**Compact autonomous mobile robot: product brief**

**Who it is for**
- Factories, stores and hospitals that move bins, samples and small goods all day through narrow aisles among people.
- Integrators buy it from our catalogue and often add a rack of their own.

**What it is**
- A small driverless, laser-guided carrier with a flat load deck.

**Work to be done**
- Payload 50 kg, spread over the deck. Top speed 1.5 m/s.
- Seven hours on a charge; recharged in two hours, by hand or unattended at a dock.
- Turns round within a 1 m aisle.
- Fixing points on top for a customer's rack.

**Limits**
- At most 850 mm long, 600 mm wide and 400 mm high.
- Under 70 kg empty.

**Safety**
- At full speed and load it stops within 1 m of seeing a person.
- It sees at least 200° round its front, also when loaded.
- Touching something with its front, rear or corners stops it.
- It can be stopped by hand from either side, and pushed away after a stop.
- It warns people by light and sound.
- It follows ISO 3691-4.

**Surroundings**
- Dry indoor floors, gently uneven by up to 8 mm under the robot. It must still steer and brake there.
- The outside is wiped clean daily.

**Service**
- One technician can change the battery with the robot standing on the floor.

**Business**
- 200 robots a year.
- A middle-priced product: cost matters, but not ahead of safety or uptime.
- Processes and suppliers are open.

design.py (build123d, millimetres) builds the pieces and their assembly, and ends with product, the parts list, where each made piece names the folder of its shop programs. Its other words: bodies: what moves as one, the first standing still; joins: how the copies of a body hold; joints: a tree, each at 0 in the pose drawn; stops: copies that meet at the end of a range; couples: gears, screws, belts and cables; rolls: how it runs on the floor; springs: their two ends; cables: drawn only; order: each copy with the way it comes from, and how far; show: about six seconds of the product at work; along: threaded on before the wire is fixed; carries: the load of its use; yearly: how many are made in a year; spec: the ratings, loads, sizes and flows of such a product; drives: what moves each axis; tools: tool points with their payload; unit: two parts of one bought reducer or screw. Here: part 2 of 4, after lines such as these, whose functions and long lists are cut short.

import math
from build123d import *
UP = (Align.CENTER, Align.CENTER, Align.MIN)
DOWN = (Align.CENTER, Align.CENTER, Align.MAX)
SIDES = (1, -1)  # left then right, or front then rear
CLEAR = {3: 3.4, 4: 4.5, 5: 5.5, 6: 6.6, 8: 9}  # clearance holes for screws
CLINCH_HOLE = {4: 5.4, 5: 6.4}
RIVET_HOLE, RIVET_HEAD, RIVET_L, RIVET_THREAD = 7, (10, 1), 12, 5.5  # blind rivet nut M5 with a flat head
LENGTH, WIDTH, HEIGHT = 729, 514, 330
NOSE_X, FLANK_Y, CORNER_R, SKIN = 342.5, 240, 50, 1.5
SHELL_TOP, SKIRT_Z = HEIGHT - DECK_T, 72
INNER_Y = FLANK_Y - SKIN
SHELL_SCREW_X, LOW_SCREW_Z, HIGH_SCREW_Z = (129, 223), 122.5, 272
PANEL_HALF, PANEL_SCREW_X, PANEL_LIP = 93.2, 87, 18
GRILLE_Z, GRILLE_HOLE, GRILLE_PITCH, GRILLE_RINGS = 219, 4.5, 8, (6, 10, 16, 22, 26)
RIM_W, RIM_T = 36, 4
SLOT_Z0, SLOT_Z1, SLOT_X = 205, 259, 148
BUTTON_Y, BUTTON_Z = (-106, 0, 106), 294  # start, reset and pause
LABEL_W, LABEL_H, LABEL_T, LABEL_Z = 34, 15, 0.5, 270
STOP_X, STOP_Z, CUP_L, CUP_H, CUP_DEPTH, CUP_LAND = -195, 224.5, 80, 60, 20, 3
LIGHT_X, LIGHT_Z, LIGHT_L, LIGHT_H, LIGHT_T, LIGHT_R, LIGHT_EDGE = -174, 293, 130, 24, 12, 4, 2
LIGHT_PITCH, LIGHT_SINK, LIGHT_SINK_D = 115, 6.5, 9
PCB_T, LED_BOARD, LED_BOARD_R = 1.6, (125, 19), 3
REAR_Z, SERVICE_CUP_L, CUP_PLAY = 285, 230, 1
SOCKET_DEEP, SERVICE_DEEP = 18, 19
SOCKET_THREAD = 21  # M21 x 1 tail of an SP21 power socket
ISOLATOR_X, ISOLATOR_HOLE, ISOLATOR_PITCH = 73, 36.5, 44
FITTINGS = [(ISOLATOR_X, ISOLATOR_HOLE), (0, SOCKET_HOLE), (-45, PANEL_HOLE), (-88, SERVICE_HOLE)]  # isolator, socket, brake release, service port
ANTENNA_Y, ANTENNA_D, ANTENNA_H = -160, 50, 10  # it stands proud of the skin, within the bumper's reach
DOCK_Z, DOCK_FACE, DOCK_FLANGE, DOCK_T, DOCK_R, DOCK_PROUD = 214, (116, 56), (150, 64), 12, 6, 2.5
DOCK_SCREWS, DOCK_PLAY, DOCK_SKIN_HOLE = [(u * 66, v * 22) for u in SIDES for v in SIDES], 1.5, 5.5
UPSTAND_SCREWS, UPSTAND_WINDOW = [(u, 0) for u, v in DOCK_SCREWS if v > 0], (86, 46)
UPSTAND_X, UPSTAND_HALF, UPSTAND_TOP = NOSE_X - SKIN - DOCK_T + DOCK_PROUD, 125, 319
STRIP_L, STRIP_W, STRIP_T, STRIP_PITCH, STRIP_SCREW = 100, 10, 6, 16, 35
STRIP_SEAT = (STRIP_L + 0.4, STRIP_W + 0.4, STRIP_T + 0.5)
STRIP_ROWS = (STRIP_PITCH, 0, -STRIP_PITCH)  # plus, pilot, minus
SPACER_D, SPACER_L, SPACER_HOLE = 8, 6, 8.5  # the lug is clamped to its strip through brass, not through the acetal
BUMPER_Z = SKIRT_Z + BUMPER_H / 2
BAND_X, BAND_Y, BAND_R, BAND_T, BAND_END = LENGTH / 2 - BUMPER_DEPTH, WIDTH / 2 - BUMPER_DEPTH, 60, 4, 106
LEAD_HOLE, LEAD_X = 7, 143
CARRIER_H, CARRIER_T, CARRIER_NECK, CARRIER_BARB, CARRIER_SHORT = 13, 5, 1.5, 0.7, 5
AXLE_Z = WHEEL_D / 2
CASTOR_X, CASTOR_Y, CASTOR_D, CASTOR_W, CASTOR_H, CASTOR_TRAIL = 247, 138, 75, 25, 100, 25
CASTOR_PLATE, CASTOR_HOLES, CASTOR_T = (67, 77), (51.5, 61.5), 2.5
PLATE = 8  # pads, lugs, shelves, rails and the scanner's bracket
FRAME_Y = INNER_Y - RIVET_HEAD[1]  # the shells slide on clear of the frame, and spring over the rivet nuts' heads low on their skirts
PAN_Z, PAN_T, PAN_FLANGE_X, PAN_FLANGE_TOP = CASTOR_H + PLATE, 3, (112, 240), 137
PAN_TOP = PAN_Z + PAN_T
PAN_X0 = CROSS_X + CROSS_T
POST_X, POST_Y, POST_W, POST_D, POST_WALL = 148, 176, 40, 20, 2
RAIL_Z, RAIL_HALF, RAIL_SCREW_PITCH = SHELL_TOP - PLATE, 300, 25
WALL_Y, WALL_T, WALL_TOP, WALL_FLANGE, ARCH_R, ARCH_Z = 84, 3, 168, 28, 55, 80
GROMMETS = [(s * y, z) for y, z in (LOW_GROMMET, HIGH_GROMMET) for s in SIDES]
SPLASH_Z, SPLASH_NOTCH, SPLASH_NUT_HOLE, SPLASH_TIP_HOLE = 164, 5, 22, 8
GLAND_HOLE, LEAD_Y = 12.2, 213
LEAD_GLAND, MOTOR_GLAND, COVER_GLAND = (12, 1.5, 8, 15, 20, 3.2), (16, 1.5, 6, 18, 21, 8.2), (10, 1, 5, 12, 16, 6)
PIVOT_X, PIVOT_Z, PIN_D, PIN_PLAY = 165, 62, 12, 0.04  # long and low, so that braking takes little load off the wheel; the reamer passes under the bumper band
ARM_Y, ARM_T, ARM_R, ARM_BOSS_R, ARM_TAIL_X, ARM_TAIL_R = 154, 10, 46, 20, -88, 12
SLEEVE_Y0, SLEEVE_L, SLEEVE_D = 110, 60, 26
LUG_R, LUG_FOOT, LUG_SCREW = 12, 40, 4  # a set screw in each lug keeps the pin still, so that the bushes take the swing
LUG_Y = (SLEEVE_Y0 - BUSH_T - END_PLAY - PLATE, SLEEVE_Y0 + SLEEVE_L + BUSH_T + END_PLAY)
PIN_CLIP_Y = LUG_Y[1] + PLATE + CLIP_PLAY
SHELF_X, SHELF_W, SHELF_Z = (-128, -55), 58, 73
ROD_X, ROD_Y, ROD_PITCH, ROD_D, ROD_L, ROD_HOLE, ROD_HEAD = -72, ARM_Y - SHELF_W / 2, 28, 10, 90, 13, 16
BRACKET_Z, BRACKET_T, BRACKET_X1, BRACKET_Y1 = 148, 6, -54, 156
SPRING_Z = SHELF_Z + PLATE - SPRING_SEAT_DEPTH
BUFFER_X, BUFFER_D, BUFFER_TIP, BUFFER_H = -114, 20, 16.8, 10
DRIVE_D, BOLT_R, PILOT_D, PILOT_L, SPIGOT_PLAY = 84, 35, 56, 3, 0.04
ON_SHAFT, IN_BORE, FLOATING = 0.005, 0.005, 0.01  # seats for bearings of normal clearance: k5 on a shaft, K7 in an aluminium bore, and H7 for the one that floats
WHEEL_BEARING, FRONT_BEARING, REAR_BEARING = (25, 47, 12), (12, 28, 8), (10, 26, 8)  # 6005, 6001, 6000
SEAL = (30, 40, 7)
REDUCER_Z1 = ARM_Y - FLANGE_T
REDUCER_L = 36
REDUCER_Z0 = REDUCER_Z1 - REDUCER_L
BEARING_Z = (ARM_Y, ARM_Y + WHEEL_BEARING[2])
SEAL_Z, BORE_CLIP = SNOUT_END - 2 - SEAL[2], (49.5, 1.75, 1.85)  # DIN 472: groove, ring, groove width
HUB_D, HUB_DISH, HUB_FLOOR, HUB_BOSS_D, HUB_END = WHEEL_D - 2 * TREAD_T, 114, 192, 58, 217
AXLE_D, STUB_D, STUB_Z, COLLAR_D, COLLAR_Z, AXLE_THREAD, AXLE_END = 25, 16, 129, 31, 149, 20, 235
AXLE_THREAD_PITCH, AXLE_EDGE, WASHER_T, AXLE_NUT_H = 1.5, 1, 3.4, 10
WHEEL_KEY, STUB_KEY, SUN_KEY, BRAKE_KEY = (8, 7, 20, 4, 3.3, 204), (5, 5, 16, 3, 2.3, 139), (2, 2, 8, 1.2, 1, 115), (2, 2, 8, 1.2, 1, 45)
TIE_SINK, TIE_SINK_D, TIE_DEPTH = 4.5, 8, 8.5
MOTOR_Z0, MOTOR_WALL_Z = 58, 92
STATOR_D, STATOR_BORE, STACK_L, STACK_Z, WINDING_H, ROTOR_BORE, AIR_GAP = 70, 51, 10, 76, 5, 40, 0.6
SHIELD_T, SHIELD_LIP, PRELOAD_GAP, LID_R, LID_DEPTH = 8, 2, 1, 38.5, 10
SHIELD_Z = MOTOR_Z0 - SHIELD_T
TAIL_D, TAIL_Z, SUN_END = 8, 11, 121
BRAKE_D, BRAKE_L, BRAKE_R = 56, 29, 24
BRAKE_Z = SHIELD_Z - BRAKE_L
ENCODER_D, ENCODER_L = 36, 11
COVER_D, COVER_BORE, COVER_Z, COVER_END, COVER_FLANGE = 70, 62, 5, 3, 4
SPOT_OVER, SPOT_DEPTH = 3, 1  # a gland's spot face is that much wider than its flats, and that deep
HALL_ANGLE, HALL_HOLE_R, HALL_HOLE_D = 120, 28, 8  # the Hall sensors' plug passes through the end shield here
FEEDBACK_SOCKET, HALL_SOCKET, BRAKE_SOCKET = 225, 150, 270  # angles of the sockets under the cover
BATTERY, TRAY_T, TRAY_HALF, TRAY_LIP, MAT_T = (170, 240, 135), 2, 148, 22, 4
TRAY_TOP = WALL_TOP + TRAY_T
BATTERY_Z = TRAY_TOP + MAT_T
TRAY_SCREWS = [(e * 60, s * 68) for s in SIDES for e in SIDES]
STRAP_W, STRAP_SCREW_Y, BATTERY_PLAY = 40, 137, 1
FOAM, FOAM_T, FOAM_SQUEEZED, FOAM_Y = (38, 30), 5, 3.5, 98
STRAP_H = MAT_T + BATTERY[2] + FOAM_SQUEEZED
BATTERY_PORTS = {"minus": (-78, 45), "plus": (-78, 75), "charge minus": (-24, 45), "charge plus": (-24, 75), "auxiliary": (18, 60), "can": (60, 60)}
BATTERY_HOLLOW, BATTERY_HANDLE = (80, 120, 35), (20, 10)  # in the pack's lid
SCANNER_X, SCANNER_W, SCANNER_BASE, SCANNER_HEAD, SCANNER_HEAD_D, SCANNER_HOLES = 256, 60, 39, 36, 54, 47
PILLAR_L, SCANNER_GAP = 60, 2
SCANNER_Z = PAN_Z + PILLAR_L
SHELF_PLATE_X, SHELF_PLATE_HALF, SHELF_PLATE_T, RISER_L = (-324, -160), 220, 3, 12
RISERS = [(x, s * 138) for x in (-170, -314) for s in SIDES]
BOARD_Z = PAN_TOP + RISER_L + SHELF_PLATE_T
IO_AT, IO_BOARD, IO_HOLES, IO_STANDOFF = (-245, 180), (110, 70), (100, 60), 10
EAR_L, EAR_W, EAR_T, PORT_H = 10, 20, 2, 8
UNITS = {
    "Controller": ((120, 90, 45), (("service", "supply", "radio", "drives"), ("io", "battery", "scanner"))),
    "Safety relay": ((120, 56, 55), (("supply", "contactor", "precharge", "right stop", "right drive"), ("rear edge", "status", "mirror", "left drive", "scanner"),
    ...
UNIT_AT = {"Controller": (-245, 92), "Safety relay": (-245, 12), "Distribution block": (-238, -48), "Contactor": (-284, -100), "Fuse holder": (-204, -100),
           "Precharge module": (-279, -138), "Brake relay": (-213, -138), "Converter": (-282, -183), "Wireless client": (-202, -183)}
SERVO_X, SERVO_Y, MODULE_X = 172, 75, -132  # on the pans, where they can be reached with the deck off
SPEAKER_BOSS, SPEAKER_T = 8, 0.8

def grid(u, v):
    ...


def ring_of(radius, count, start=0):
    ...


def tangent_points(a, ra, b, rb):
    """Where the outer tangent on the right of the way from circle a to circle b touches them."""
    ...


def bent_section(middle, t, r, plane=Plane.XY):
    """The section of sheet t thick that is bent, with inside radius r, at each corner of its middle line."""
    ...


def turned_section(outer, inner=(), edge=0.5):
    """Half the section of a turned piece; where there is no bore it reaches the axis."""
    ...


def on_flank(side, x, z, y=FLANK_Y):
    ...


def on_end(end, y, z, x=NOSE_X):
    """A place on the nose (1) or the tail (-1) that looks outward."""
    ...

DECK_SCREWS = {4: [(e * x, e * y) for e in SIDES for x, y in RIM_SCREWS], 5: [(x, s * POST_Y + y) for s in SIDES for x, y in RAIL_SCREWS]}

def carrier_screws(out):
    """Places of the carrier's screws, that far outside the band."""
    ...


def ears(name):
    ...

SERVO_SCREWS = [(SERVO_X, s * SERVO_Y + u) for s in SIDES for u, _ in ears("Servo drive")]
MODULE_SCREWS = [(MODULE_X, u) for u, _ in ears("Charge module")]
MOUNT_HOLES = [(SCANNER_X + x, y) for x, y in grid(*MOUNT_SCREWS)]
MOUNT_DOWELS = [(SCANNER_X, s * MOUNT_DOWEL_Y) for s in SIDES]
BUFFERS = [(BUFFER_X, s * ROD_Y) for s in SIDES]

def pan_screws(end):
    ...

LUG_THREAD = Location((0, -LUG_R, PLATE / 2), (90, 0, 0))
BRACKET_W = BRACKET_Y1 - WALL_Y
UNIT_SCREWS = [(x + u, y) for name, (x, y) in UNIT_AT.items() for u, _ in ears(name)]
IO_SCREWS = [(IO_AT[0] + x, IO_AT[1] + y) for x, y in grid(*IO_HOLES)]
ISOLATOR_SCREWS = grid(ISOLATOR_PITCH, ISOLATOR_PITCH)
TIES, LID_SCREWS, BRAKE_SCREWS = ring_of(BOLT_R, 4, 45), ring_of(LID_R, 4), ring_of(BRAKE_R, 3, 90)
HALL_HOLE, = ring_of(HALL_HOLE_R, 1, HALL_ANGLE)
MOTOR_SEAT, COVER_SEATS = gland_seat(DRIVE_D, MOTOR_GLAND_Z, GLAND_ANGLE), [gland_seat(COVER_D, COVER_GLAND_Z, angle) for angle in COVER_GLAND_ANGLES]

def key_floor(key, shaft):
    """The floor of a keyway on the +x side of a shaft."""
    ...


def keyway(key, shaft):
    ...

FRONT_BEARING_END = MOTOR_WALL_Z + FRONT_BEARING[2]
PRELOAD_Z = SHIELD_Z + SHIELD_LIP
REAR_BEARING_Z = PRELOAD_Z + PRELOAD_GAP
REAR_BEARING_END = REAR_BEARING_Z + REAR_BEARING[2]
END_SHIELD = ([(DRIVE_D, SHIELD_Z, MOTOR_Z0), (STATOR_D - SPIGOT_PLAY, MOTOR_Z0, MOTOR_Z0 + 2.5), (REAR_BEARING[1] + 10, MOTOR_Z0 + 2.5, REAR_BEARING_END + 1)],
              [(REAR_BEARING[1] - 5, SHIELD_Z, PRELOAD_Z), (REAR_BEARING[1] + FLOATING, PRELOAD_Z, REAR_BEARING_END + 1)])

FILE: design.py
def make_end_shield():
    """Steel, as the brake's disc rubs on it. The rear bearing floats in it on a spring washer, which keeps the rotor against the front bearing."""
    with BuildPart() as shield:
        revolve(turned_section(*END_SHIELD), Axis.Z)
        with Locations(*LID_SCREWS):
            Hole(CLEAR[3] / 2)
        with Locations(HALL_HOLE):
            Hole(HALL_HOLE_D / 2)
        with Locations(*BRAKE_SCREWS):
            Hole(3 / 2)
    return shield.part


MAGNET_Z0, MAGNET_Z1 = STACK_Z - 2, STACK_Z + STACK_L + 2
ROTOR_SHAFT = [(TAIL_D - 0.02, TAIL_Z, REAR_BEARING_Z - 1), (REAR_BEARING[0] + ON_SHAFT, REAR_BEARING_Z - 1, REAR_BEARING_END), (REAR_BEARING[0] + 4, REAR_BEARING_END, MAGNET_Z0),
               (ROTOR_BORE - 0.04, MAGNET_Z0, MAGNET_Z1), (ROTOR_BORE + 3, MAGNET_Z1, MAGNET_Z1 + 2), (FRONT_BEARING[0] + 4, MAGNET_Z1 + 2, MOTOR_WALL_Z),
               (FRONT_BEARING[0] + ON_SHAFT, MOTOR_WALL_Z, FRONT_BEARING_END + 1), (TAIL_D - 0.02, FRONT_BEARING_END + 1, SUN_END)]


def make_rotor_shaft():
    with BuildPart() as shaft:
        revolve(turned_section(ROTOR_SHAFT), Axis.Z)
        for key in (SUN_KEY, BRAKE_KEY):
            extrude(keyway(key, TAIL_D), amount=key[1], mode=Mode.SUBTRACT)
    return shaft.part


BRAKE_COVER = [(COVER_D, COVER_Z, SHIELD_Z - COVER_FLANGE), (DRIVE_D, SHIELD_Z - COVER_FLANGE, SHIELD_Z)], [(COVER_BORE, COVER_Z + COVER_END, SHIELD_Z)]


def make_brake_cover():
    with BuildPart() as cover:
        revolve(turned_section(*BRAKE_COVER), Axis.Z)
        with Locations(*LID_SCREWS):
            Hole(CLEAR[3] / 2)
        with Locations(*COVER_SEATS):
            Hole(COVER_GLAND[0] / 2, 6)
            Cylinder((COVER_GLAND[3] + SPOT_OVER) / 2, 2 * SPOT_DEPTH, align=UP, mode=Mode.SUBTRACT)
    return cover.part


# ---------------------------------------------------------------- bought parts
# Standard parts have their standards' sizes. The reducer, the battery and the electronic units are plain outlines of such units
CASTOR_HUB, CASTOR_BOLT, CASTOR_RACE, CASTOR_RACE_H = 32, 8, 50, 9
CASTOR_CROWN, CASTOR_AXLE = -CASTOR_T - CASTOR_RACE_H, (CASTOR_TRAIL, 0, CASTOR_D / 2 - CASTOR_H)


def make_castor_plate():
    with BuildPart() as plate:
        with BuildSketch():
            RectangleRounded(*CASTOR_PLATE, 6)
            with GridLocations(*CASTOR_HOLES, 2, 2):
                Circle(4.2, mode=Mode.SUBTRACT)
        extrude(amount=-CASTOR_T)
        with Locations((0, 0, -CASTOR_T)):
            Cone(CASTOR_RACE / 2 - 2, CASTOR_RACE / 2 - 6, 4.4, align=DOWN)  # upper ball race
            Cylinder(5, CASTOR_RACE_H + CASTOR_T + 0.2, align=DOWN)  # king pin, riveted under the fork
        with Locations((0, 0, CASTOR_CROWN - CASTOR_T - 0.2)):
            Cone(5, 7.5, 2.4, align=DOWN)
    return plate.part


def make_castor_fork():
    y = (CASTOR_HUB + CASTOR_T) / 2
    crown = bent_section([(-y, -CASTOR_H), (-y, CASTOR_CROWN - CASTOR_T / 2), (y, CASTOR_CROWN - CASTOR_T / 2), (y, -CASTOR_H)], CASTOR_T, 4, Plane.YZ)
    eye, half = (CASTOR_AXLE[0], CASTOR_AXLE[2]), CASTOR_RACE / 2
    with BuildPart() as fork:
        extrude(crown, amount=CASTOR_D, both=True)
        with BuildSketch(Plane.XZ):
            with Locations(eye):
                Circle(11)
            Polygon((half, CASTOR_CROWN), (-half, CASTOR_CROWN), *tangent_points((-half, CASTOR_CROWN - 9), 0, eye, 11), tangent_points(eye, 11, (half, CASTOR_CROWN), 0)[0], align=None)
        extrude(amount=CASTOR_D, both=True, mode=Mode.INTERSECT)
        with Locations((0, 0, CASTOR_CROWN)):
            Cone(half - 0.5, half - 2, 4.5, align=UP)  # lower ball race
            Hole(5.1, CASTOR_RACE_H)
        with Locations(Location(CASTOR_AXLE, (90, 0, 0))):
            Hole(CASTOR_BOLT / 2)
    return fork.part


def make_castor_bolt():
    """The wheel's bright bolt with its nut."""
    outside = CASTOR_HUB / 2 + CASTOR_T
    with BuildPart() as bolt:
        with BuildSketch(Plane.XZ.offset(outside), Plane.XZ.offset(-outside - 4)):
            RegularPolygon(6.5, 6, major_radius=False)
        extrude(amount=4)
        Cylinder(CASTOR_BOLT / 2, 2 * (outside + 5), rotation=(90, 0, 0))
    return bolt.part


def make_castor_wheel():
    with BuildPart() as wheel:
        with Locations(Location(CASTOR_AXLE, (90, 0, 0))):
            Cylinder(CASTOR_D / 2, CASTOR_W)
            fillet(wheel.edges().filter_by(GeomType.CIRCLE), 4)
            with Locations((0, 0, CASTOR_W / 2), (0, 0, -CASTOR_W / 2)):
                Cylinder(CASTOR_D / 2 - 9, 2, mode=Mode.SUBTRACT)
                Cylinder(CASTOR_D / 2 - 12, 10, mode=Mode.SUBTRACT)
            Cylinder(11, CASTOR_HUB - 0.4)
            Hole(CASTOR_BOLT / 2 + 0.1)
    return wheel.part


def make_bearing_ring(size, outer):
    """A sealed ball bearing's inner ring, or its outer ring with the seals and with the balls drawn as one ring."""
    bore, od, wide = size
    race, ball = bore + 0.32 * (od - bore), 0.14 * (od - bore)
    with BuildPart() as ring:
        revolve(turned_section([(od if outer else race, 0, wide)], [(race + 0.2 if outer else bore, 0, wide)], 0.3), Axis.Z)
        with Locations((0, 0, wide / 2)):
            Torus((bore + od) / 4, ball - 0.1 * outer, mode=Mode.ADD if outer else Mode.SUBTRACT)
        if outer:
            with Locations((0, 0, 0), (0, 0, wide)):
                Cylinder(od / 2 - ball, 0.6, mode=Mode.SUBTRACT)
    return ring.part


def make_preload_washer():
    """Drawn pressed down to 0.2 more than its gap; it bears on the bearing's outer ring."""
    r, t, high = REAR_BEARING[1] / 2 - 0.25, 0.3, PRELOAD_GAP + 0.2
    with BuildPart() as washer:
        with BuildSketch(Plane.XZ):
            with BuildLine():
                for z in (0, t):
                    ThreePointArc((-r, z), (0, high - t + z), (r, z))
                for s in SIDES:
                    Line((s * r, 0), (s * r, t))
            make_face()
        extrude(amount=r, both=True)
        Cylinder(r - 0.05, 2 * high, mode=Mode.INTERSECT)
        Hole(10)
    return washer.part


def make_shaft_seal():
    r, h, w = SEAL[0] / 2, (SEAL[1] - SEAL[0]) / 2, SEAL[2]
    case = [(0.93, 0), (1, 0.1), (1, 0.9), (0.93, 1), (0.76, 1), (0.72, 0.95), (0.72, 0.28)]
    lip = [(0.3, 0.28), (0.25, 0.42), (0.3, 0.56), (0.36, 0.8), (0.3, 0.95), (0.23, 0.95), (0, 0.72), (0.2, 0.28), (0.22, 0)]
    with BuildPart() as seal:
        with BuildSketch(Plane.XZ):
            Polygon(*[(r + a * h, b * w) for a, b in case], *[(r + a * w, b * w) for a, b in lip], align=None)
        revolve(axis=Axis.Z)
    return seal.part


def make_circlip(groove, t, wide, lug):
    """DIN 471 where wide is positive, DIN 472 where it is negative."""
    r = groove / 2
    with BuildPart() as clip:
        with BuildSketch():
            Circle(max(r, r + wide))
            Circle(min(r, r + wide), mode=Mode.SUBTRACT)
            eyes = [(s * 1.1 * abs(lug), -math.sqrt((r + lug * 0.55) ** 2 - (1.1 * lug) ** 2)) for s in SIDES]
            with Locations(*eyes):
                Circle(abs(lug) / 2)
                Circle(abs(lug) / 5, mode=Mode.SUBTRACT)
            Rectangle(1.4 * abs(lug), groove, align=(Align.CENTER, Align.MAX), mode=Mode.SUBTRACT)
        extrude(amount=t)
    return clip.part


def make_key(key):
    with BuildPart() as bar:
        with BuildSketch():
            SlotOverall(key[2], key[0])
        extrude(amount=key[1])
    return bar.part


def make_round(outer, inner=(), edge=0.3):
    with BuildPart() as piece:
        revolve(turned_section(outer, inner, edge), Axis.Z)
    return piece.part


def make_nut(m, flats, high):
    with BuildPart() as nut:
        with BuildSketch():
            RegularPolygon(flats / 2, 6, major_radius=False)
        extrude(amount=high)
        revolve(turned_section([(1.16 * flats, 0, high)], edge=min(0.06 * flats, high / 4)), Axis.Z, mode=Mode.INTERSECT)
        Hole(m / 2)
    return nut.part


def make_lock_nut(m, flats, hexagon, collar, high):
    with BuildPart() as nut:
        add(make_nut(m, flats, hexagon))
        revolve(turned_section([(collar, 1, high)], [(m, 1, high)], m / 20), Axis.Z)  # the collar over the nylon ring
    return nut.part


def make_ring_nut(m, od, high):
    with BuildPart() as nut:
        Cylinder(od / 2, high, align=DOWN)
        with PolarLocations(od / 2, 12):
            Hole(1.2)
        Hole(m / 2)
    return nut.part


CAP_HEAD = {3: (5.5, 2.5), 4: (7, 3), 5: (8.5, 4), 6: (10, 5), 8: (13, 6)}  # head and key
BUTTON_HEAD = {4: (7.6, 2.2, 2.5), 5: (9.5, 2.75, 3)}  # head, height and key


def make_screw(standard, m, length):
    with BuildPart() as screw:
        Cylinder(m / 2, length, align=DOWN)
        chamfer(screw.edges().sort_by(Axis.Z)[0], 0.12 * m)
        if standard == "ISO4762":
            (head, key), top = CAP_HEAD[m], m
            Cylinder(head / 2, top, align=UP)
            chamfer(screw.edges().sort_by(Axis.Z)[-1], 0.09 * m)
        elif standard == "ISO7380":
            head, top, key = BUTTON_HEAD[m]
            with BuildSketch(Plane.XZ):
                with BuildLine():
                    Polyline((0.2 * head, top), (0, top), (0, 0), (head / 2, 0), (head / 2, 0.15 * top))
                    RadiusArc((head / 2, 0.15 * top), (0.2 * head, top), -0.6 * head)
                make_face()
            revolve(axis=Axis.Z)
        elif standard == "ISO4026":
            top, key = 0, m / 2
        else:
            head, top, key = 2.24 * m, 0, BUTTON_HEAD[m][2]
            Cone(m / 2, head / 2, (head - m) / 2, align=DOWN)
        with BuildSketch(Plane.XY.offset(top)):
            RegularPolygon(key / 2, 6, major_radius=False)
        extrude(amount=-0.42 * m, mode=Mode.SUBTRACT)
    return screw.part


ROD_THREAD_L, ROD_HEAD_H = 13, 7


def make_guide_rod():
    """ISO 7379 shoulder screw; its shoulder ends on z = 0."""
    with BuildPart() as rod:
        revolve(turned_section([(8, -ROD_THREAD_L, 0), (ROD_D - 0.03, 0, ROD_L), (ROD_HEAD, ROD_L, ROD_L + ROD_HEAD_H)], edge=0.3), Axis.Z)
        with BuildSketch(Plane.XY.offset(ROD_L + ROD_HEAD_H)):
            RegularPolygon(2.5, 6, major_radius=False)
        extrude(amount=-4, mode=Mode.SUBTRACT)
    return rod.part


STUD_L = 7


def make_pillar(length):
    """Hexagon standoff M5 with a stud below and a tapped hole above."""
    with BuildPart() as pillar:
        with BuildSketch():
            RegularPolygon(4, 6, major_radius=False)
        extrude(amount=length)
        Cylinder(5 / 2, STUD_L, align=DOWN)
        with Locations((0, 0, length)):
            Hole(5 / 2, 9)
    return pillar.part


def make_bump_stop():
    with BuildPart() as stop:
        Cone(BUFFER_TIP / 2, BUFFER_D / 2, BUFFER_H, align=DOWN)
        Cylinder(6 / 2, 15, align=UP)
    return stop.part


def make_grommet(hole, bore, od, panel):
    with BuildPart() as grommet:
        with Locations((0, 0, 1), (0, 0, -panel - 1)):
            Cylinder(od / 2, 2)
        fillet(grommet.edges().filter_by(GeomType.CIRCLE), 0.8)
        Cylinder(hole / 2, panel, align=DOWN)
        Hole(bore / 2)
    return grommet.part


def make_gland(m, pitch, tail, flats, high, bore):
    with BuildPart() as gland:
        revolve(turned_section([(m, -tail, 0), (m + 0.4, 0, 0.3 * high), (flats - 0.5, 0.3 * high, high)], edge=pitch / 2), Axis.Z)
        with BuildSketch(Plane.XY, Plane.XY.offset(0.35 * high)):
            RegularPolygon(flats / 2, 6, major_radius=False)
        extrude(amount=0.2 * high)
        Hole(bore / 2)
    return gland.part


def make_rivet_nut():
    """Its head lies on z = 0. The fold of its neck behind the sheet is left out."""
    return make_round([(RIVET_HOLE, -RIVET_L, 0), (RIVET_HEAD[0], 0, RIVET_HEAD[1])], [(5, -RIVET_L, RIVET_THREAD - RIVET_L), (5.6, RIVET_THREAD - RIVET_L, RIVET_HEAD[1])], 0.4)


def make_stator_stack():
    with BuildPart() as stack:
        Cylinder(STATOR_D / 2 - 0.02, STACK_L, align=UP)
        Hole(STATOR_BORE / 2)
        with PolarLocations(STATOR_BORE / 2, 18):  # slot mouths between the teeth
            Box(2.4, 1.2, STACK_L, align=UP, mode=Mode.SUBTRACT)
    return stack.part


WINDING_R = (STATOR_BORE / 2 + 1.3, STATOR_D / 2 - 2)


def make_stator_windings():
    with BuildPart() as windings:
        for z in (-WINDING_H, STACK_L):
            revolve(turned_section([(2 * WINDING_R[1], z, z + WINDING_H)], [(2 * WINDING_R[0], z, z + WINDING_H)], 1.2), Axis.Z)
        with Locations((0, 0, -WINDING_H), (0, 0, STACK_L + WINDING_H)):
            with PolarLocations(sum(WINDING_R) / 2, 18, 5):  # between the coils
                Box(9, 1, 7, mode=Mode.SUBTRACT)
    return windings.part


def make_hall_board():
    with BuildPart() as board:
        with Locations((0, 0, -WINDING_H)):
            Cylinder(WINDING_R[1] - 1, 1.2, arc_size=120, align=(None, None, Align.MAX))
        Hole(WINDING_R[0])
    return board.part


def make_rotor_magnets():
    r = STATOR_BORE / 2 - AIR_GAP
    with BuildPart() as rotor:
        Cylinder(r, MAGNET_Z1 - MAGNET_Z0, align=UP)
        Hole(ROTOR_BORE / 2)
        with PolarLocations(r, 20):  # between the magnets
            Box(5, 0.5, MAGNET_Z1 - MAGNET_Z0, align=UP, mode=Mode.SUBTRACT)
    return rotor.part


def keyed_bore(key, d, z):
    with BuildSketch(Plane.XY.offset(z)) as bore:
        Circle(d / 2)
        Rectangle(d / 2 + key[4], key[0], align=(Align.MIN, Align.CENTER))
    return bore.sketch


GEAR_RING_D, SUN_D, SUN_Z0, CARRIER_Z0, THRUST_PLAY = 50, 16, REDUCER_Z0 + 3, SUN_END + 1, 0.1


def make_reducer_ring():
    pilot, z0, z1 = PILOT_D - SPIGOT_PLAY, REDUCER_Z0 - PILOT_L + 0.5, REDUCER_Z1 + PILOT_L - 0.5
    with BuildPart() as ring:
        revolve(turned_section([(pilot, z0, REDUCER_Z0), (DRIVE_D, REDUCER_Z0, REDUCER_Z1), (pilot, REDUCER_Z1, z1)],
                               [(SUN_D + 2, z0, SUN_Z0 - THRUST_PLAY), (GEAR_RING_D, SUN_Z0 - THRUST_PLAY, REDUCER_Z1 - 3), (COLLAR_D - 0.8, REDUCER_Z1 - 3, z1)]), Axis.Z)
        with Locations(*[(x, y, REDUCER_Z0) for x, y in TIES]):
            Hole(CLEAR[4] / 2)
    return ring.part


def make_reducer_sun():
    with BuildPart() as sun:
        with Locations((0, 0, SUN_Z0)):
            Cylinder(SUN_D / 2, SUN_END - SUN_Z0, align=UP)
        extrude(keyed_bore(SUN_KEY, TAIL_D, SUN_Z0), amount=REDUCER_L, mode=Mode.SUBTRACT)
    return sun.part


def make_reducer_carrier():
    """Planets of the first stage, the cage of the second, and the output hub."""
    with BuildPart() as carrier:
        revolve(turned_section([(GEAR_RING_D - 1, CARRIER_Z0, REDUCER_Z1 - 3 - THRUST_PLAY), (COLLAR_D - 1, REDUCER_Z1 - 3 - THRUST_PLAY, COLLAR_Z - 1)]), Axis.Z)
        with Locations((0, 0, SUN_Z0)):
            with PolarLocations((GEAR_RING_D + SUN_D) / 4, 3):
                Cylinder((GEAR_RING_D - SUN_D) / 4 - 0.6, CARRIER_Z0 - SUN_Z0, align=UP)
        extrude(keyed_bore(STUB_KEY, STUB_D, STUB_Z - 1), amount=REDUCER_L, mode=Mode.SUBTRACT)
    return carrier.part


BRAKE_DISC, BRAKE_PLATE, BRAKE_GAP, BRAKE_HUB = 5, 3, 0.2, (14, 10)
SOCKET_R, SOCKET_W, SOCKET_H = 23.5, 6, 3.5  # the small keyed sockets under the cover


def make_brake_body():
    """Coil body, armature plate and the three sleeves."""
    with BuildPart() as body:
        coil = SHIELD_Z - BRAKE_DISC - BRAKE_PLATE - BRAKE_GAP
        for z0, z1, d in ((BRAKE_Z, coil, BRAKE_D), (coil + BRAKE_GAP, SHIELD_Z - BRAKE_DISC, BRAKE_D - 1)):
            revolve(turned_section([(d, z0, z1)], [(BRAKE_HUB[0] + 1, z0, z1)]), Axis.Z)
        with Locations(*[(x, y, SHIELD_Z) for x, y in BRAKE_SCREWS]):
            Cylinder(5.5 / 2, BRAKE_L / 2, align=DOWN)
            Hole(3.2 / 2)
        with Locations((0, 0, BRAKE_Z)):
            with PolarLocations(SOCKET_R, 1, BRAKE_SOCKET):
                Box(SOCKET_W, SOCKET_W, 2 * SOCKET_H, align=DOWN)
    return body.part


def make_brake_disc():
    with BuildPart() as disc:
        with Locations((0, 0, SHIELD_Z)):
            Cylinder(BRAKE_R - 4, BRAKE_DISC, align=DOWN)
            Cylinder(BRAKE_HUB[0] / 2, BRAKE_HUB[1], align=DOWN)
        extrude(keyed_bore(BRAKE_KEY, TAIL_D, SHIELD_Z), amount=-BRAKE_L, mode=Mode.SUBTRACT)
    return disc.part


ENCODER_FOOT, ENCODER_BORE = 1, 14.4
ENCODER_Z = BRAKE_Z - ENCODER_FOOT
PEGS, PEG_D, PEG_HEAD = [(x, y, ENCODER_Z) for x, y in ring_of(12, 3, 90)], 2.5, 4  # the body comes with its pegs staked flush in the base plate


def make_encoder_foot():
    """The encoder's base plate. It is steel, as the brake's screws clamp through its three ears."""
    with BuildPart() as foot:
        revolve(turned_section([(BRAKE_D - 1, ENCODER_Z, BRAKE_Z)], [(ENCODER_BORE, ENCODER_Z, BRAKE_Z)], 0.2), Axis.Z)
        with Locations(*BRAKE_SCREWS):
            Hole(3.2 / 2)
        with PolarLocations(BRAKE_D / 2, 3, 30):
            Hole(9.5)
        with Locations(*PEGS):
            Cone(PEG_D / 2, PEG_HEAD / 2, ENCODER_FOOT, align=UP, mode=Mode.SUBTRACT)
    return foot.part


def make_encoder_body():
    with BuildPart() as body:
        revolve(turned_section([(ENCODER_D, BRAKE_Z - ENCODER_L, ENCODER_Z)],
                               [(ENCODER_D - 6, BRAKE_Z - ENCODER_L + 0.6, BRAKE_Z - 3), (ENCODER_BORE, BRAKE_Z - 3, ENCODER_Z)], 0.2), Axis.Z)
        with Locations(*PEGS):
            Cone(PEG_D / 2, PEG_HEAD / 2, ENCODER_FOOT, align=UP)
        for angle, z in ((FEEDBACK_SOCKET, BRAKE_Z - ENCODER_L), (HALL_SOCKET, ENCODER_Z - SOCKET_H)):  # it passes the Hall signals on to the feedback cable
            with Locations((0, 0, z)):
                with PolarLocations(ENCODER_D / 2 - 1, 1, angle):
                    Box(2 * SOCKET_H, SOCKET_W, SOCKET_H, align=(Align.MIN, Align.CENTER, Align.MIN))
    return body.part


def make_encoder_disc():
    """Its push-on hub has six springy fingers, a little closer than the shaft."""
    hub, disc, fingers, end = TAIL_D + 2.4, TAIL_Z + 1, TAIL_Z + 2, BRAKE_Z - 1
    with BuildPart() as wheel:
        revolve(turned_section([(hub, TAIL_Z, disc), (ENCODER_D - 7, disc, fingers), (hub, fingers, end)], [(TAIL_D, TAIL_Z, end - 3), (TAIL_D - 0.2, end - 3, end)], 0.1), Axis.Z)
        with Locations((0, 0, fingers + 1)):
            with PolarLocations(0, 3):
                Box(2 * hub, 0.8, ENCODER_L, align=UP, mode=Mode.SUBTRACT)
    return wheel.part


STOP_D, STOP_RISE, STOP_COLLAR, STOP_TRAVEL, STOP_DEEP = 40, 31, 7, 5, 47
CATCH, STEM_END, BLOCK_Z = (-10.5, -9), -13, -19  # behind a 22 mm switch: the groove that its contact block clips into, the stem's end, the block's top
STEM = [(22, STEM_END, CATCH[0]), (21.2, *CATCH), (22, CATCH[1], 0)]


def clip_collar():
    """The six springy barbed fingers of a contact block."""
    with BuildPart() as collar:
        with BuildSketch(Plane.XZ):
            Polygon((11.05, BLOCK_Z), (12, BLOCK_Z), (12, CATCH[1]), (11.05, CATCH[1]), (10.65, CATCH[0] + 0.4), (10.65, CATCH[0]), (11.05, CATCH[0]), align=None)
        revolve(axis=Axis.Z)
        with PolarLocations(0, 3):
            Box(30, 2, -2 * BLOCK_Z, mode=Mode.SUBTRACT)
        with Locations((0, 0, STEM_END)):
            Cylinder(9, STEM_END - BLOCK_Z, align=DOWN)
    return collar.part


def make_stop_body():
    return make_round([*STEM, (29.5, 0, STOP_COLLAR), (22, STOP_COLLAR, STOP_RISE - 14)])


def make_stop_head():
    skirt = STOP_COLLAR + STOP_TRAVEL
    with BuildPart() as head:
        with Locations((0, 0, STOP_RISE)):
            Cylinder(STOP_D / 2, 9, align=DOWN)
            fillet(head.edges().filter_by(GeomType.CIRCLE), 2.5)
            Cylinder(STOP_D / 2 - 3.5, STOP_RISE - skirt, align=DOWN)
            Hole(STOP_D / 2 - 5, 0.6)
        with Locations((0, 0, skirt)):
            Hole(11.15, STOP_RISE - 14 - STOP_COLLAR)
    return head.part


def make_stop_contacts():
    with BuildPart() as contacts:
        add(clip_collar())
        with Locations((0, 0, BLOCK_Z)):
            Box(29.5, 29.5, 4, align=DOWN)
            with GridLocations(10, 0, 2, 1):
                Box(9.7, 38, STOP_DEEP + BLOCK_Z, align=DOWN)
        with Locations(*[(x, y, -STOP_DEEP) for x, y in grid(10, 28)]):  # terminal screws
            Hole(3.2, 2)
    return contacts.part


PUSH_BARREL, PUSH_THREAD_L, PUSH_BLOCK, PUSH_DEEP = 22, 16, 30, 40  # a 22 mm push button: thread, its length, and the depths of its switch block and of the keyed plug on it
PUSH_HEAD, PUSH_HEAD_H, PUSH_RING, PUSH_CAP, PUSH_RAISE, PUSH_TRAVEL = 25, 2.2, 19.4, 17, 0.3, 3
PUSH_NUT, PUSH_NUT_H = 25, 3


def make_push_body():
    with BuildPart() as body:
        Cylinder(PUSH_HEAD / 2, PUSH_HEAD_H, align=UP)
        chamfer(body.edges().sort_by(Axis.Z)[-1], 0.8)
        Cylinder(PUSH_BARREL / 2, PUSH_THREAD_L, align=DOWN)
        Cylinder(PUSH_BARREL / 2 - 1, PUSH_BLOCK, align=DOWN)
        Box(14, 12, PUSH_DEEP, align=DOWN)
        with Locations((0, 0, PUSH_HEAD_H)):
            Hole(PUSH_RING / 2, 0.25)  # the lit ring
            Hole(PUSH_CAP / 2 + 0.1, 2.6 + PUSH_TRAVEL)
    return body.part


def make_push_cap():
    with BuildPart() as cap:
        with Locations((0, 0, PUSH_HEAD_H + PUSH_RAISE)):
            Cylinder(PUSH_CAP / 2, 2.5 + PUSH_RAISE, align=DOWN)
        fillet(cap.edges().sort_by(Axis.Z)[-1], 0.25)
    return cap.part


ISOLATOR_FLANGE, ISOLATOR_FLANGE_T, ISOLATOR_D, ISOLATOR_DEEP, ISOLATOR_STUD = 56, 6, 50, 36, 14
ISOLATOR_STUDS, STUD_COLLAR, STUD_SUNK = [(s * 13, 0) for s in SIDES], 2, 12
PALM_T, LUG_BARREL, LUG_REACH = 1.5, 9, 30

def make_isolator_stud():
    """Its square head and its neck lie in the moulding; the lug seats on its collar, at z = 0."""
    with BuildPart() as stud:
        revolve(turned_section([(8, -STUD_SUNK, -STUD_COLLAR), (15, -STUD_COLLAR, 0), (8, 0, ISOLATOR_STUD)], edge=0.3), Axis.Z)
        with Locations((0, 0, -STUD_SUNK)):
            Box(13, 13, 4, align=UP)
    return stud.part


def make_isolator_body():
    """Its flange lies behind the panel, on z = 0; two M8 studs are moulded into its back."""
    with BuildPart() as body:
        with BuildSketch():
            RectangleRounded(ISOLATOR_FLANGE, ISOLATOR_FLANGE, 5)
            Circle(ISOLATOR_D / 4, mode=Mode.SUBTRACT)
            with Locations(*ISOLATOR_SCREWS):
                Circle(4 / 2, mode=Mode.SUBTRACT)
        extrude(amount=-ISOLATOR_FLANGE_T)
        revolve(turned_section([(ISOLATOR_D, STUD_COLLAR - ISOLATOR_DEEP, -1), (ISOLATOR_HOLE - 0.5, -1, 4)], [(12.2, -6, -3.9), (10.2, -3.9, 4)]), Axis.Z)
        with Locations(*[Location((x, y, -ISOLATOR_DEEP), (180, 0, 0)) for x, y in ISOLATOR_STUDS]):
            add(make_isolator_stud(), mode=Mode.SUBTRACT)
    return body.part


def make_isolator_knob():
    with BuildPart() as knob:
        revolve(turned_section([(12, -5.9, -4), (10, -4, 4.2), (34, 4.2, 8)]), Axis.Z)
        with BuildSketch(Plane.XY.offset(8)):
            SlotOverall(32, 9, rotation=90)
        extrude(amount=14)
    return knob.part


def make_tube_lug():
    """M8, for 10 mm2; its barrel points along y."""
    with BuildPart() as lug:
        with BuildSketch():
            with Locations((0, 5)):
                SlotOverall(25, 15, rotation=90)
            Circle(8.4 / 2, mode=Mode.SUBTRACT)
        extrude(amount=PALM_T)
        with Locations((0, LUG_REACH, LUG_BARREL / 2)):
            Cylinder(LUG_BARREL / 2, 17, rotation=(90, 0, 0), align=UP)
    return lug.part


def make_charge_socket():
    with BuildPart() as socket:
        revolve(turned_section([(SOCKET_THREAD, -12, 0), (28, 0, 3), (24, 3, 12)], [(17, 1, 12)]), Axis.Z)
        with Locations((5, 0, 1), (-5, 0, 1)):  # pins, with their solder cups behind
            Cylinder(1.5, 9, align=UP)
            Cylinder(1.5, SOCKET_DEEP + 1, align=DOWN)
    return socket.part


def make_battery():
    length, width, high = BATTERY
    with BuildPart() as pack:
        Box(length, width, high, align=UP)
        fillet(pack.edges(), 4)
        with BuildSketch(Plane.XY.offset(high)):
            RectangleRounded(*BATTERY_HOLLOW[:2], 10)
        extrude(amount=-BATTERY_HOLLOW[2], mode=Mode.SUBTRACT)
        with BuildSketch(Plane.XZ):
            with Locations((0, high - BATTERY_HANDLE[1] / 2 - 1)):
                SlotOverall(*BATTERY_HANDLE)
        extrude(amount=BATTERY_HOLLOW[1] / 2, both=True)
        with Locations(*[on_end(-1, y, z, length / 2) for y, z in BATTERY_PORTS.values()]):
            Cylinder(8, PORT_H, align=UP)
    return pack.part


def ports(name):
    """Where the plugs of a bought unit stand on its top."""
    (length, width, high), rows = UNITS[name]
    return {port: (round((k + 0.5 - len(row) / 2) * length / len(row)), round((j + 0.5 - len(rows) / 2) * width / len(rows)), high + PORT_H)
            for j, row in enumerate(rows) for k, port in enumerate(row)}


def make_unit(name, fins=0):
    length, width, high = UNITS[name][0]
    with BuildPart() as unit:
        with BuildSketch():
            RectangleRounded(length + 2 * EAR_L, EAR_W, 3)
            with Locations(*ears(name)):
                Circle(CLEAR[4] / 2, mode=Mode.SUBTRACT)
        extrude(amount=EAR_T)
        with BuildSketch():
            RectangleRounded(length, width, 3)
            if fins:
                with GridLocations((length - 16) / (fins - 1), width, fins, 2):
                    Rectangle(4, 8, mode=Mode.SUBTRACT)
        extrude(amount=high)
        with Locations(*ports(name).values()):
            Box(11, 10, PORT_H, align=DOWN)
    return unit.part


SCANNER_PORT_Y, SCANNER_PORT_Z, SCANNER_PORT_L, SCANNER_LUG = 12, 14, 14, 14


def make_scanner():
    with BuildPart() as scanner:
        with BuildSketch():
            RectangleRounded(SCANNER_W, SCANNER_W, 5)
        extrude(amount=SCANNER_BASE)
        top = SCANNER_BASE + SCANNER_HEAD
        revolve(turned_section([(SCANNER_HEAD_D - 3, SCANNER_BASE - 1, top - 15), (SCANNER_HEAD_D, top - 15, top)], edge=1), Axis.Z)  # window and cap
        with Locations(*[(x, y, SCANNER_BASE) for x, y in grid(SCANNER_HOLES, SCANNER_HOLES)]):
            Hole(CLEAR[5] / 2)
            Hole(4.8, SCANNER_BASE - SCANNER_LUG)
        with Locations(*[on_end(-1, s * SCANNER_PORT_Y, SCANNER_PORT_Z, SCANNER_W / 2) for s in SIDES]):  # M12 plugs: supply with the protective outputs, and Ethernet
            Cylinder(7, SCANNER_PORT_L, align=UP)
    return scanner.part


SPEAKER_W = 102  # frame's width, both ways
SPEAKER_DEEP = 37  # depth behind the flange
SPEAKER_CUT = 93  # cut-out
SPEAKER_PITCH = 81.5  # between the screw holes, both ways
SPEAKER_HOLE = 4.5  # screw hole
SPEAKER_TRAY = 21  # basket depth
SPEAKER_MAG = 60  # magnet diameter
SPEAKER_MAG_T = 10  # magnet thickness
SPEAKER_MAG_ID = 32  # magnet's hole
SPEAKER_PLATE = 3  # thickness of each steel plate at the magnet


def make_speaker_frame():
    a, b = SPEAKER_CUT / 2 - 1.5, min(SPEAKER_MAG / 2 + 3, SPEAKER_CUT / 2 - 2)
    with BuildPart() as frame:
        with BuildSketch(Plane.XZ):  # 0.8 mm sheet, pressed to a bowl
            with BuildLine():
                Polyline((0, -SPEAKER_TRAY), (b, -SPEAKER_TRAY), (a + 0.9, 0), (a + 0.9, 0.8), (a, 0.8), (b - 0.9, -SPEAKER_TRAY + 0.8), (0, -SPEAKER_TRAY + 0.8), close=True)
            make_face()
        revolve(axis=Axis.Z)
        with PolarLocations((a + b) / 2, 4):
            with Locations((0, 0, -SPEAKER_TRAY * 0.48)):
                Box(12, SPEAKER_CUT * 0.42, SPEAKER_TRAY * 0.5, mode=Mode.SUBTRACT)  # windows behind the cone
        with BuildSketch():
            with BuildSketch(mode=Mode.PRIVATE) as rounds:
                Circle(SPEAKER_W / 2)
                with GridLocations(SPEAKER_PITCH, SPEAKER_PITCH, 2, 2):
                    Circle(SPEAKER_HOLE)
            make_hull(rounds.sketch.edges())
            Circle(a, mode=Mode.SUBTRACT)
            with GridLocations(SPEAKER_PITCH, SPEAKER_PITCH, 2, 2):
                Circle(SPEAKER_HOLE / 2, mode=Mode.SUBTRACT)
        extrude(amount=0.8)
        with Locations((0, 0, -SPEAKER_TRAY), (0, 0, -SPEAKER_TRAY - SPEAKER_PLATE - SPEAKER_MAG_T)):
            Cylinder(SPEAKER_MAG / 2 - 1, SPEAKER_PLATE, align=(Align.CENTER, Align.CENTER, Align.MAX))
        with Locations((0, 0, -SPEAKER_TRAY)):
            Cylinder(SPEAKER_MAG_ID / 2 - 2, SPEAKER_DEEP - SPEAKER_TRAY, align=(Align.CENTER, Align.CENTER, Align.MAX))  # the pole
    return frame.part


def make_speaker_magnet():
    with BuildPart() as magnet:
        with Locations((0, 0, -SPEAKER_TRAY - SPEAKER_PLATE)):
            Cylinder(SPEAKER_MAG / 2, SPEAKER_MAG_T, align=(Align.CENTER, Align.CENTER, Align.MAX))
            Cylinder(SPEAKER_MAG_ID / 2, SPEAKER_MAG_T, align=(Align.CENTER, Align.CENTER, Align.MAX), mode=Mode.SUBTRACT)
        chamfer(magnet.edges().filter_by(GeomType.CIRCLE), 0.5)
    return magnet.part


def make_speaker_cone():
    a, c, low, roll = SPEAKER_CUT / 2 - 1.5, SPEAKER_MAG_ID / 2 - 1.4, -SPEAKER_TRAY + 2.5, 0.08 * SPEAKER_W
    with BuildPart() as cone:
        with BuildSketch(Plane.XZ):  # edge, half-round roll, cone and dust cap: one curve drawn twice, 0.4 mm apart
            with BuildLine():
                for z in (0.8, 1.2):
                    Line((a + 1.5, z), (a - 0.5, z))
                    ThreePointArc((a - 0.5, z), (a - 0.5 - roll / 2, z + 0.35 * roll), (a - 0.5 - roll, z))
                    Line((a - 0.5 - roll, z), (c, low + z))
                    ThreePointArc((c, low + z), (c / 2, low + z + 0.26 * c), (0, low + z + 0.35 * c))
                Line((a + 1.5, 0.8), (a + 1.5, 1.2))
                Line((0, low + 0.35 * c + 0.8), (0, low + 0.35 * c + 1.2))
            make_face()
        revolve(axis=Axis.Z)
        with BuildSketch(Plane.XY.offset(0.8)):  # the card ring that holds the edge down
            Circle(SPEAKER_W / 2 - 0.5)
            Circle(a + 0.5, mode=Mode.SUBTRACT)
            with GridLocations(SPEAKER_PITCH, SPEAKER_PITCH, 2, 2):
                Circle(SPEAKER_HOLE, mode=Mode.SUBTRACT)
        extrude(amount=1.2)
    return cone.part


SPEAKER_TAGS = (SPEAKER_TRAY + 1.5, 3, -SPEAKER_MAG / 2 - 6)  # depth, x and y of the solder tags


def make_speaker_terminals():
    inner = SPEAKER_MAG / 2 - 0.9
    long = min(SPEAKER_CUT / 2 - 0.8, SPEAKER_MAG / 2 + 8) - inner  # so that the tags pass the cut-out
    with BuildPart() as terminals:
        with Locations((0, -inner, -SPEAKER_TRAY)):
            Box(10, 2.8, 1, align=(Align.CENTER, Align.MAX, Align.MAX))  # fibre board under the bowl's floor
        with Locations((-3, -inner, -SPEAKER_TRAY - 1), (3, -inner, -SPEAKER_TRAY - 1)):
            Box(2.4, long, 0.5, align=(Align.CENTER, Align.MAX, Align.MAX))
    return terminals.part


def make_cable_lug():
    """Ring terminal M4; its barrel is bent up from the ring."""
    with BuildPart() as lug:
        with BuildSketch():
            with Locations((4, 0)):
                SlotOverall(16, 8)
            Circle(4.3 / 2, mode=Mode.SUBTRACT)
        extrude(amount=1)
        with Locations((8, 0)):
            Cylinder(3, PORT_H, align=UP)
    return lug.part


# ---------------------------------------------------------------- where the copies stand: left before right, front before rear
FLIP = Location((0, 0, 0), (180, 0, 0))


def at(x=0, y=0, z=0, turn=0):
    return Location((x, y, z), (0, 0, turn))


def axle_line(side):
    return Location((0, 0, AXLE_Z), (-90 * side, 0, 0))


def drive(side):
    """Clocked so that the motor's glands look forward and up on both sides."""
    return axle_line(side) * at(turn=-90 if side > 0 else 0)


def on_arms(*places):
    return [axle_line(s) * p for s in SIDES for p in places]


def on_pivots(*places):
    return [at(PIVOT_X, 0, PIVOT_Z - AXLE_Z) * place for place in on_arms(*places)]


def in_drives(*places):
    return [drive(s) * p for s in SIDES for p in places]


def each(frames, *places):
    return [f * p for f in frames for p in places]


def spots(points, z=0):
    return [at(x, y, z) for x, y in points]


def flipped(places):
    return [p * FLIP for p in places]


ENDS = [at(), at(turn=180)]
EDGES = [at(), Location((0, 0, 2 * BUMPER_Z), (0, 180, 0))]  # the rear one is turned over, so that both leads leave on the left
CASTOR_AT = [(e * CASTOR_X, s * CASTOR_Y) for e in SIDES for s in SIDES]
CASTORS = spots(CASTOR_AT, CASTOR_H)
RODS = [(ROD_X, s * (ROD_Y + k * ROD_PITCH / 2)) for s in SIDES for k in SIDES]
PIVOT_LUGS = [Location((PIVOT_X, s * y + PLATE * (s > 0), PIVOT_Z), (90, 0, 0)) for s in SIDES for y in LUG_Y]
STOPS = [on_flank(s, STOP_X, STOP_Z, FLANK_Y - CUP_DEPTH) for s in SIDES]
LIGHTS = [on_flank(s, LIGHT_X, LIGHT_Z) for s in SIDES]
LIGHT_SCREWS = [(s * LIGHT_PITCH / 2, 0) for s in SIDES]
BUTTONS = [on_end(1, y, BUTTON_Z) for y in BUTTON_Y]
SPEAKERS = [on_flank(s, 0, GRILLE_Z, INNER_Y - SPEAKER_BOSS - SPEAKER_T) for s in SIDES]
SPEAKER_SCREWS = grid(SPEAKER_PITCH, SPEAKER_PITCH)
PANEL_SCREWS = [on_flank(s, e * PANEL_SCREW_X, z) for e in SIDES for s in SIDES for z in (LOW_SCREW_Z, HIGH_SCREW_Z)]
UPSTAND, INSIDE = on_end(-1, 0, REAR_Z, UPSTAND_X), at(z=-SHELF_PLATE_T)
ISOLATOR, SOCKET, RELEASE, SERVICE = (UPSTAND * at(x) for x, _ in FITTINGS)
ANTENNA = on_end(-1, ANTENNA_Y, REAR_Z)
TUBE_LUGS = flipped(each([ISOLATOR * INSIDE], *spots(ISOLATOR_STUDS, -ISOLATOR_DEEP)))
DOCK, DOCK_BACK = on_end(-1, 0, DOCK_Z, NOSE_X - SKIN), DOCK_PROUD - DOCK_T
STRIPS = [DOCK * at(0, y, DOCK_PROUD - STRIP_SEAT[2]) for y in STRIP_ROWS]
LUGS = each(flipped(STRIPS), at(z=SPACER_L))
SERVOS = [at(SERVO_X, s * SERVO_Y, PAN_TOP, 90) for s in SIDES]
SCANNER, PILLARS = at(SCANNER_X, 0, SCANNER_Z), grid(SCANNER_HOLES, SCANNER_HOLES)
IO_Z = BOARD_Z - SHELF_PLATE_T + IO_STANDOFF
BEHIND = at(z=-SKIN)
NUT_Z = HUB_END + WASHER_T

PLACES = {
    "Front pan": [at()], "Rear pan": [at()], "Cross member": ENDS, "Inner wall": ENDS, "Bumper band": ENDS,
    "Post": spots(grid(2 * POST_X, 2 * POST_Y), PAN_TOP),
    "Top rail": [at(0, s * POST_Y, RAIL_Z) for s in SIDES],
    "Castor pad": CASTORS,
    "Pivot lug": PIVOT_LUGS, "Pin screw": each(PIVOT_LUGS, LUG_THREAD * at(z=-PIN_PLAY / 2)),
    "Spring bracket": [at(0, WALL_Y + BRACKET_W / 2, BRACKET_Z), at(0, -WALL_Y - BRACKET_W / 2, BRACKET_Z + BRACKET_T) * FLIP],
    "Splash plate": [at(z=SPLASH_Z), at(z=SPLASH_Z + SKIN) * FLIP],
    "Panel rivet nut": each(PANEL_SCREWS, at(z=FRAME_Y - FLANK_Y)), "Shell rivet nut": pan_screws(1) + pan_screws(-1), "Wall clinch nut": flipped(spots(TRAY_SCREWS, WALL_TOP - WALL_T)),
    "Servo clinch nut": flipped(spots(SERVO_SCREWS, PAN_Z)), "Bracket clinch nut": spots(MOUNT_HOLES, PAN_TOP),
    "Riser clinch nut": flipped(spots(RISERS, PAN_Z)), "Module clinch nut": flipped(spots(MODULE_SCREWS, PAN_Z)),
    "Grommet": [on_end(e, y, z, PAN_X0) for e in SIDES for y, z in GROMMETS],
    "Lead gland": [at(e * LEAD_X, LEAD_Y, PAN_TOP) for e in SIDES], "Gland nut": [at(e * LEAD_X, LEAD_Y, PAN_Z) * FLIP for e in SIDES],
    "Lead bush": [on_flank(1, e * LEAD_X, BUMPER_Z, BAND_Y) for e in SIDES],
    "Bump stop": spots(BUFFERS, PAN_Z), "Bump stop nut": spots(BUFFERS, PAN_TOP),
    "Bumper carrier": ENDS, "Carrier screw": each(ENDS, *carrier_screws(CARRIER_T)), "Bumper edge": EDGES, "Bumper switch": EDGES,
    "Castor plate": CASTORS, "Castor fork": CASTORS, "Castor wheel": CASTORS,
    "Castor bolt": each(CASTORS, Location(CASTOR_AXLE)),
    "Castor screw": flipped(each(CASTORS, *spots(grid(*CASTOR_HOLES), -CASTOR_T))),

    "Arm plate": [Location((0, s * ARM_Y + ARM_T * (s > 0), AXLE_Z), (90, 0, 0)) for s in SIDES], "Pivot sleeve": on_pivots(at(z=SLEEVE_Y0)),
    "Spring shelf": [at(0, s * ROD_Y, SHELF_Z) for s in SIDES],
    "Pivot bush": on_pivots(at(z=SLEEVE_Y0) * FLIP, at(z=SLEEVE_Y0 + SLEEVE_L)),
    "Pivot pin": on_pivots(at()), "Pin circlip": on_pivots(at(z=PIN_CLIP_Y + 0.05)),
    "Suspension spring": spots(RODS, SPRING_Z), "Guide rod": flipped(spots(RODS, BRACKET_Z)), "Rod nut": spots(RODS, BRACKET_Z + BRACKET_T),
    "Drive screw": on_arms(*spots(ring_of(BOLT_R, 4), ARM_Y + ARM_T)),

    **{name: in_drives(at()) for name in ("Bearing housing", "Axle", "Seal sleeve", "Wheel hub", "Wheel tread", "Reducer ring", "Reducer carrier", "Reducer sun", "Motor housing",
                                          "Rotor shaft", "End shield", "Brake body", "Brake disc", "Encoder foot", "Encoder body", "Encoder disc", "Brake cover")},
    **{f"{name} bearing {ring} ring": in_drives(*[at(z=z) for z in seats]) for ring in ("inner", "outer")
       for name, seats in (("Wheel", BEARING_Z), ("Front", [MOTOR_WALL_Z]), ("Rear", [REAR_BEARING_Z]))},
    "Preload washer": in_drives(at(z=PRELOAD_Z)),
    "Shaft seal": in_drives(at(z=SEAL_Z + SEAL[2]) * FLIP), "Bearing circlip": in_drives(at(z=BEARING_Z[0] - BORE_CLIP[1])),
    "Wheel key": in_drives(key_floor(WHEEL_KEY, AXLE_D).location), "Stub key": in_drives(key_floor(STUB_KEY, STUB_D).location),
    "Sun key": in_drives(key_floor(SUN_KEY, TAIL_D).location), "Brake key": in_drives(key_floor(BRAKE_KEY, TAIL_D).location),
    "Axle washer": in_drives(at(z=HUB_END)), "Axle nut": in_drives(at(z=NUT_Z, turn=5)),
    "Tie screw": in_drives(*spots(TIES, ARM_Y - TIE_SINK)),
    "Stator stack": in_drives(at(z=STACK_Z)), "Stator windings": in_drives(at(z=STACK_Z)), "Hall board": in_drives(at(z=STACK_Z, turn=100)),
    "Rotor magnets": in_drives(at(z=MAGNET_Z0)),
    "Brake screw": flipped(in_drives(*spots(BRAKE_SCREWS, ENCODER_Z))),
    "Cover screw": flipped(in_drives(*spots(LID_SCREWS, SHIELD_Z - COVER_FLANGE))),
    "Motor gland": in_drives(MOTOR_SEAT), "Cover gland": in_drives(*COVER_SEATS),

    "Battery tray": [at(z=WALL_TOP)], "Tray screw": spots(TRAY_SCREWS, TRAY_TOP), "Battery mat": [at(z=TRAY_TOP)], "Battery": [at(z=BATTERY_Z)],
    "Tray clinch nut": [at(0, s * STRAP_SCREW_Y, WALL_TOP) * FLIP for s in SIDES],
    "Battery strap": [at(z=TRAY_TOP)], "Battery pad": [at(0, s * FOAM_Y, TRAY_TOP + STRAP_H - (FOAM_SQUEEZED + FOAM_T) / 2) for s in SIDES],
    "Strap screw": [at(0, s * STRAP_SCREW_Y, TRAY_TOP + TRAY_T) for s in SIDES],
    "Servo drive": SERVOS, "Servo screw": spots(SERVO_SCREWS, PAN_TOP + EAR_T),
    "Charge module": [at(MODULE_X, 0, PAN_TOP, 90)], "Module screw": spots(MODULE_SCREWS, PAN_TOP + EAR_T),
    "Riser": spots(RISERS, PAN_TOP), "Electronics plate": [at()], "Riser screw": spots(RISERS, BOARD_Z),
    **{name: spots([where], BOARD_Z) for name, where in UNIT_AT.items()},
    "Unit clinch nut": flipped(spots(UNIT_SCREWS, PAN_TOP + RISER_L)), "Unit screw": spots(UNIT_SCREWS, BOARD_Z + EAR_T),
    "Board standoff": spots(IO_SCREWS, PAN_TOP + RISER_L), "IO board": spots([IO_AT], IO_Z), "Board screw": spots(IO_SCREWS, IO_Z + PCB_T),
    "Scanner bracket": [at(SCANNER_X, 0, PAN_Z)], "Bracket dowel": spots(MOUNT_DOWELS, PAN_TOP - 10), "Bracket screw": flipped(spots(MOUNT_HOLES, PAN_Z - PLATE)),
    "Scanner pillar": each([SCANNER], *spots(PILLARS, -PILLAR_L)), "Laser scanner": [SCANNER], "Scanner screw": each([SCANNER], *spots(PILLARS, SCANNER_LUG)),

    "Front skin": [at()], "Rear skin": [at()], "Top rim": each(ENDS, at(z=SHELL_TOP - RIM_T)),
    "Slot floor": [at(z=SLOT_Z0 - SKIN)], "Slot wall": [at(z=SLOT_Z0)], "Slot ceiling": [at(z=SLOT_Z1)],
    "Push button body": BUTTONS, "Push button cap": BUTTONS, "Push button nut": flipped(each(BUTTONS, BEHIND)), "Button label": [on_end(1, y, LABEL_Z) for y in BUTTON_Y],
    "Stop cup ring": STOPS, "Stop cup floor": each(STOPS, BEHIND),
    "Stop button body": STOPS, "Stop button head": STOPS, "Stop button nut": each(STOPS, BEHIND), "Stop button contacts": STOPS,
    "Light lens": LIGHTS, "LED board": LIGHTS, "Light screw": each(LIGHTS, *spots(LIGHT_SCREWS, LIGHT_T - LIGHT_SINK)),
    "Light clinch nut": flipped(each(LIGHTS, *spots(LIGHT_SCREWS, -SKIN))),
    "Service cup ring": [UPSTAND * at(z=CUP_PLAY)], "Antenna": [ANTENNA], "Antenna nut": [ANTENNA * BEHIND],
    "Isolator body": [ISOLATOR * INSIDE], "Isolator knob": [ISOLATOR * INSIDE], "Isolator screw": each([ISOLATOR], *spots(ISOLATOR_SCREWS)),
    "Isolator stud": TUBE_LUGS, "Tube lug": TUBE_LUGS, "Stud nut": each(TUBE_LUGS, at(z=PALM_T)),
    "Release button body": [RELEASE], "Release button cap": [RELEASE], "Release button nut": [RELEASE * INSIDE * FLIP],
    "Charging socket": [SOCKET], "Socket nut": [SOCKET * INSIDE], "Service port": [SERVICE], "Service port nut": [SERVICE * INSIDE],
    "Charging block": [DOCK], "Block screw": each([DOCK], *spots(DOCK_SCREWS, SKIN)), "Upstand screw": flipped(each([DOCK], *spots(UPSTAND_SCREWS, DOCK_BACK - SHELF_PLATE_T))),
    "Charging strip": STRIPS, "Strip screw": flipped(each([DOCK], *spots([(s * STRIP_SCREW, y) for y in STRIP_ROWS for s in SIDES], DOCK_BACK))),
    "Lug spacer": flipped(STRIPS), "Cable lug": LUGS, "Lug screw": each(LUGS, at(z=1)),
    "Shell screw": [on_flank(s, e * x, LOW_SCREW_Z) for s in SIDES for e in SIDES for x in SHELL_SCREW_X],
    "Side panel": [on_flank(s, 0, 0) for s in SIDES], "Panel screw": PANEL_SCREWS,
    "Speaker frame": SPEAKERS, "Speaker magnet": SPEAKERS, "Speaker cone": SPEAKERS, "Speaker terminals": SPEAKERS,
    "Speaker boss": flipped(each(SPEAKERS, *spots(SPEAKER_SCREWS, SPEAKER_T + SPEAKER_BOSS))), "Speaker screw": flipped(each(SPEAKERS, *spots(SPEAKER_SCREWS))),
    "Deck": [at(z=SHELL_TOP)], "Rim screw": spots(DECK_SCREWS[4], HEIGHT), "Deck screw": spots(DECK_SCREWS[5], HEIGHT),
}

# The screws of the castors, arms and drives, and those into the deck's rails and rims, are set with medium thread locker.
SCREWS = {
    "Carrier screw": ("ISO10642", 4, 10), "Castor screw": ("ISO4762", 8, 12), "Drive screw": ("ISO4762", 6, 20), "Tie screw": ("ISO4762", 4, 50), "Brake screw": ("ISO4762", 3, 35),
    "Cover screw": ("ISO4762", 3, 20), "Tray screw": ("ISO7380", 5, 8), "Strap screw": ("ISO4762", 5, 8), "Servo screw": ("ISO4762", 4, 8), "Riser screw": ("ISO4762", 5, 10),
    "Unit screw": ("ISO4762", 4, 8), "Board screw": ("ISO4762", 3, 6), "Bracket screw": ("ISO4762", 5, 14), "Scanner screw": ("ISO4762", 5, 20), "Light screw": ("ISO7380", 4, 10),
    "Block screw": ("ISO7380", 4, 10), "Strip screw": ("ISO4762", 4, 10), "Lug screw": ("ISO4762", 4, 12), "Shell screw": ("ISO7380", 5, 16), "Panel screw": ("ISO7380", 5, 16),
    "Speaker screw": ("ISO4762", 4, 6), "Rim screw": ("ISO10642", 4, 8), "Deck screw": ("ISO10642", 5, 12), "Module screw": ("ISO4762", 4, 8), "Pin screw": ("ISO4026", LUG_SCREW, 6),
    "Isolator screw": ("ISO7380", 4, 10), "Upstand screw": ("ISO4762", 4, 10),
}
CLINCH_NUTS = {f"{name} clinch nut": m for m, names in ((5, ("Wall", "Bracket", "Riser", "Tray")), (4, ("Servo", "Module", "Unit", "Light"))) for name in names}


def copies(name, piece=None):
    piece = piece or make_screw(*SCREWS[name])
    return [place * piece for place in PLACES[name]]


def make_clinch_nut(m):
    return make_round([(CLINCH_HOLE[m], -0.9, 0), ({4: 7.9, 5: 8.7}[m], 0, 2)], [(m, -0.9, 2)], 0.05)
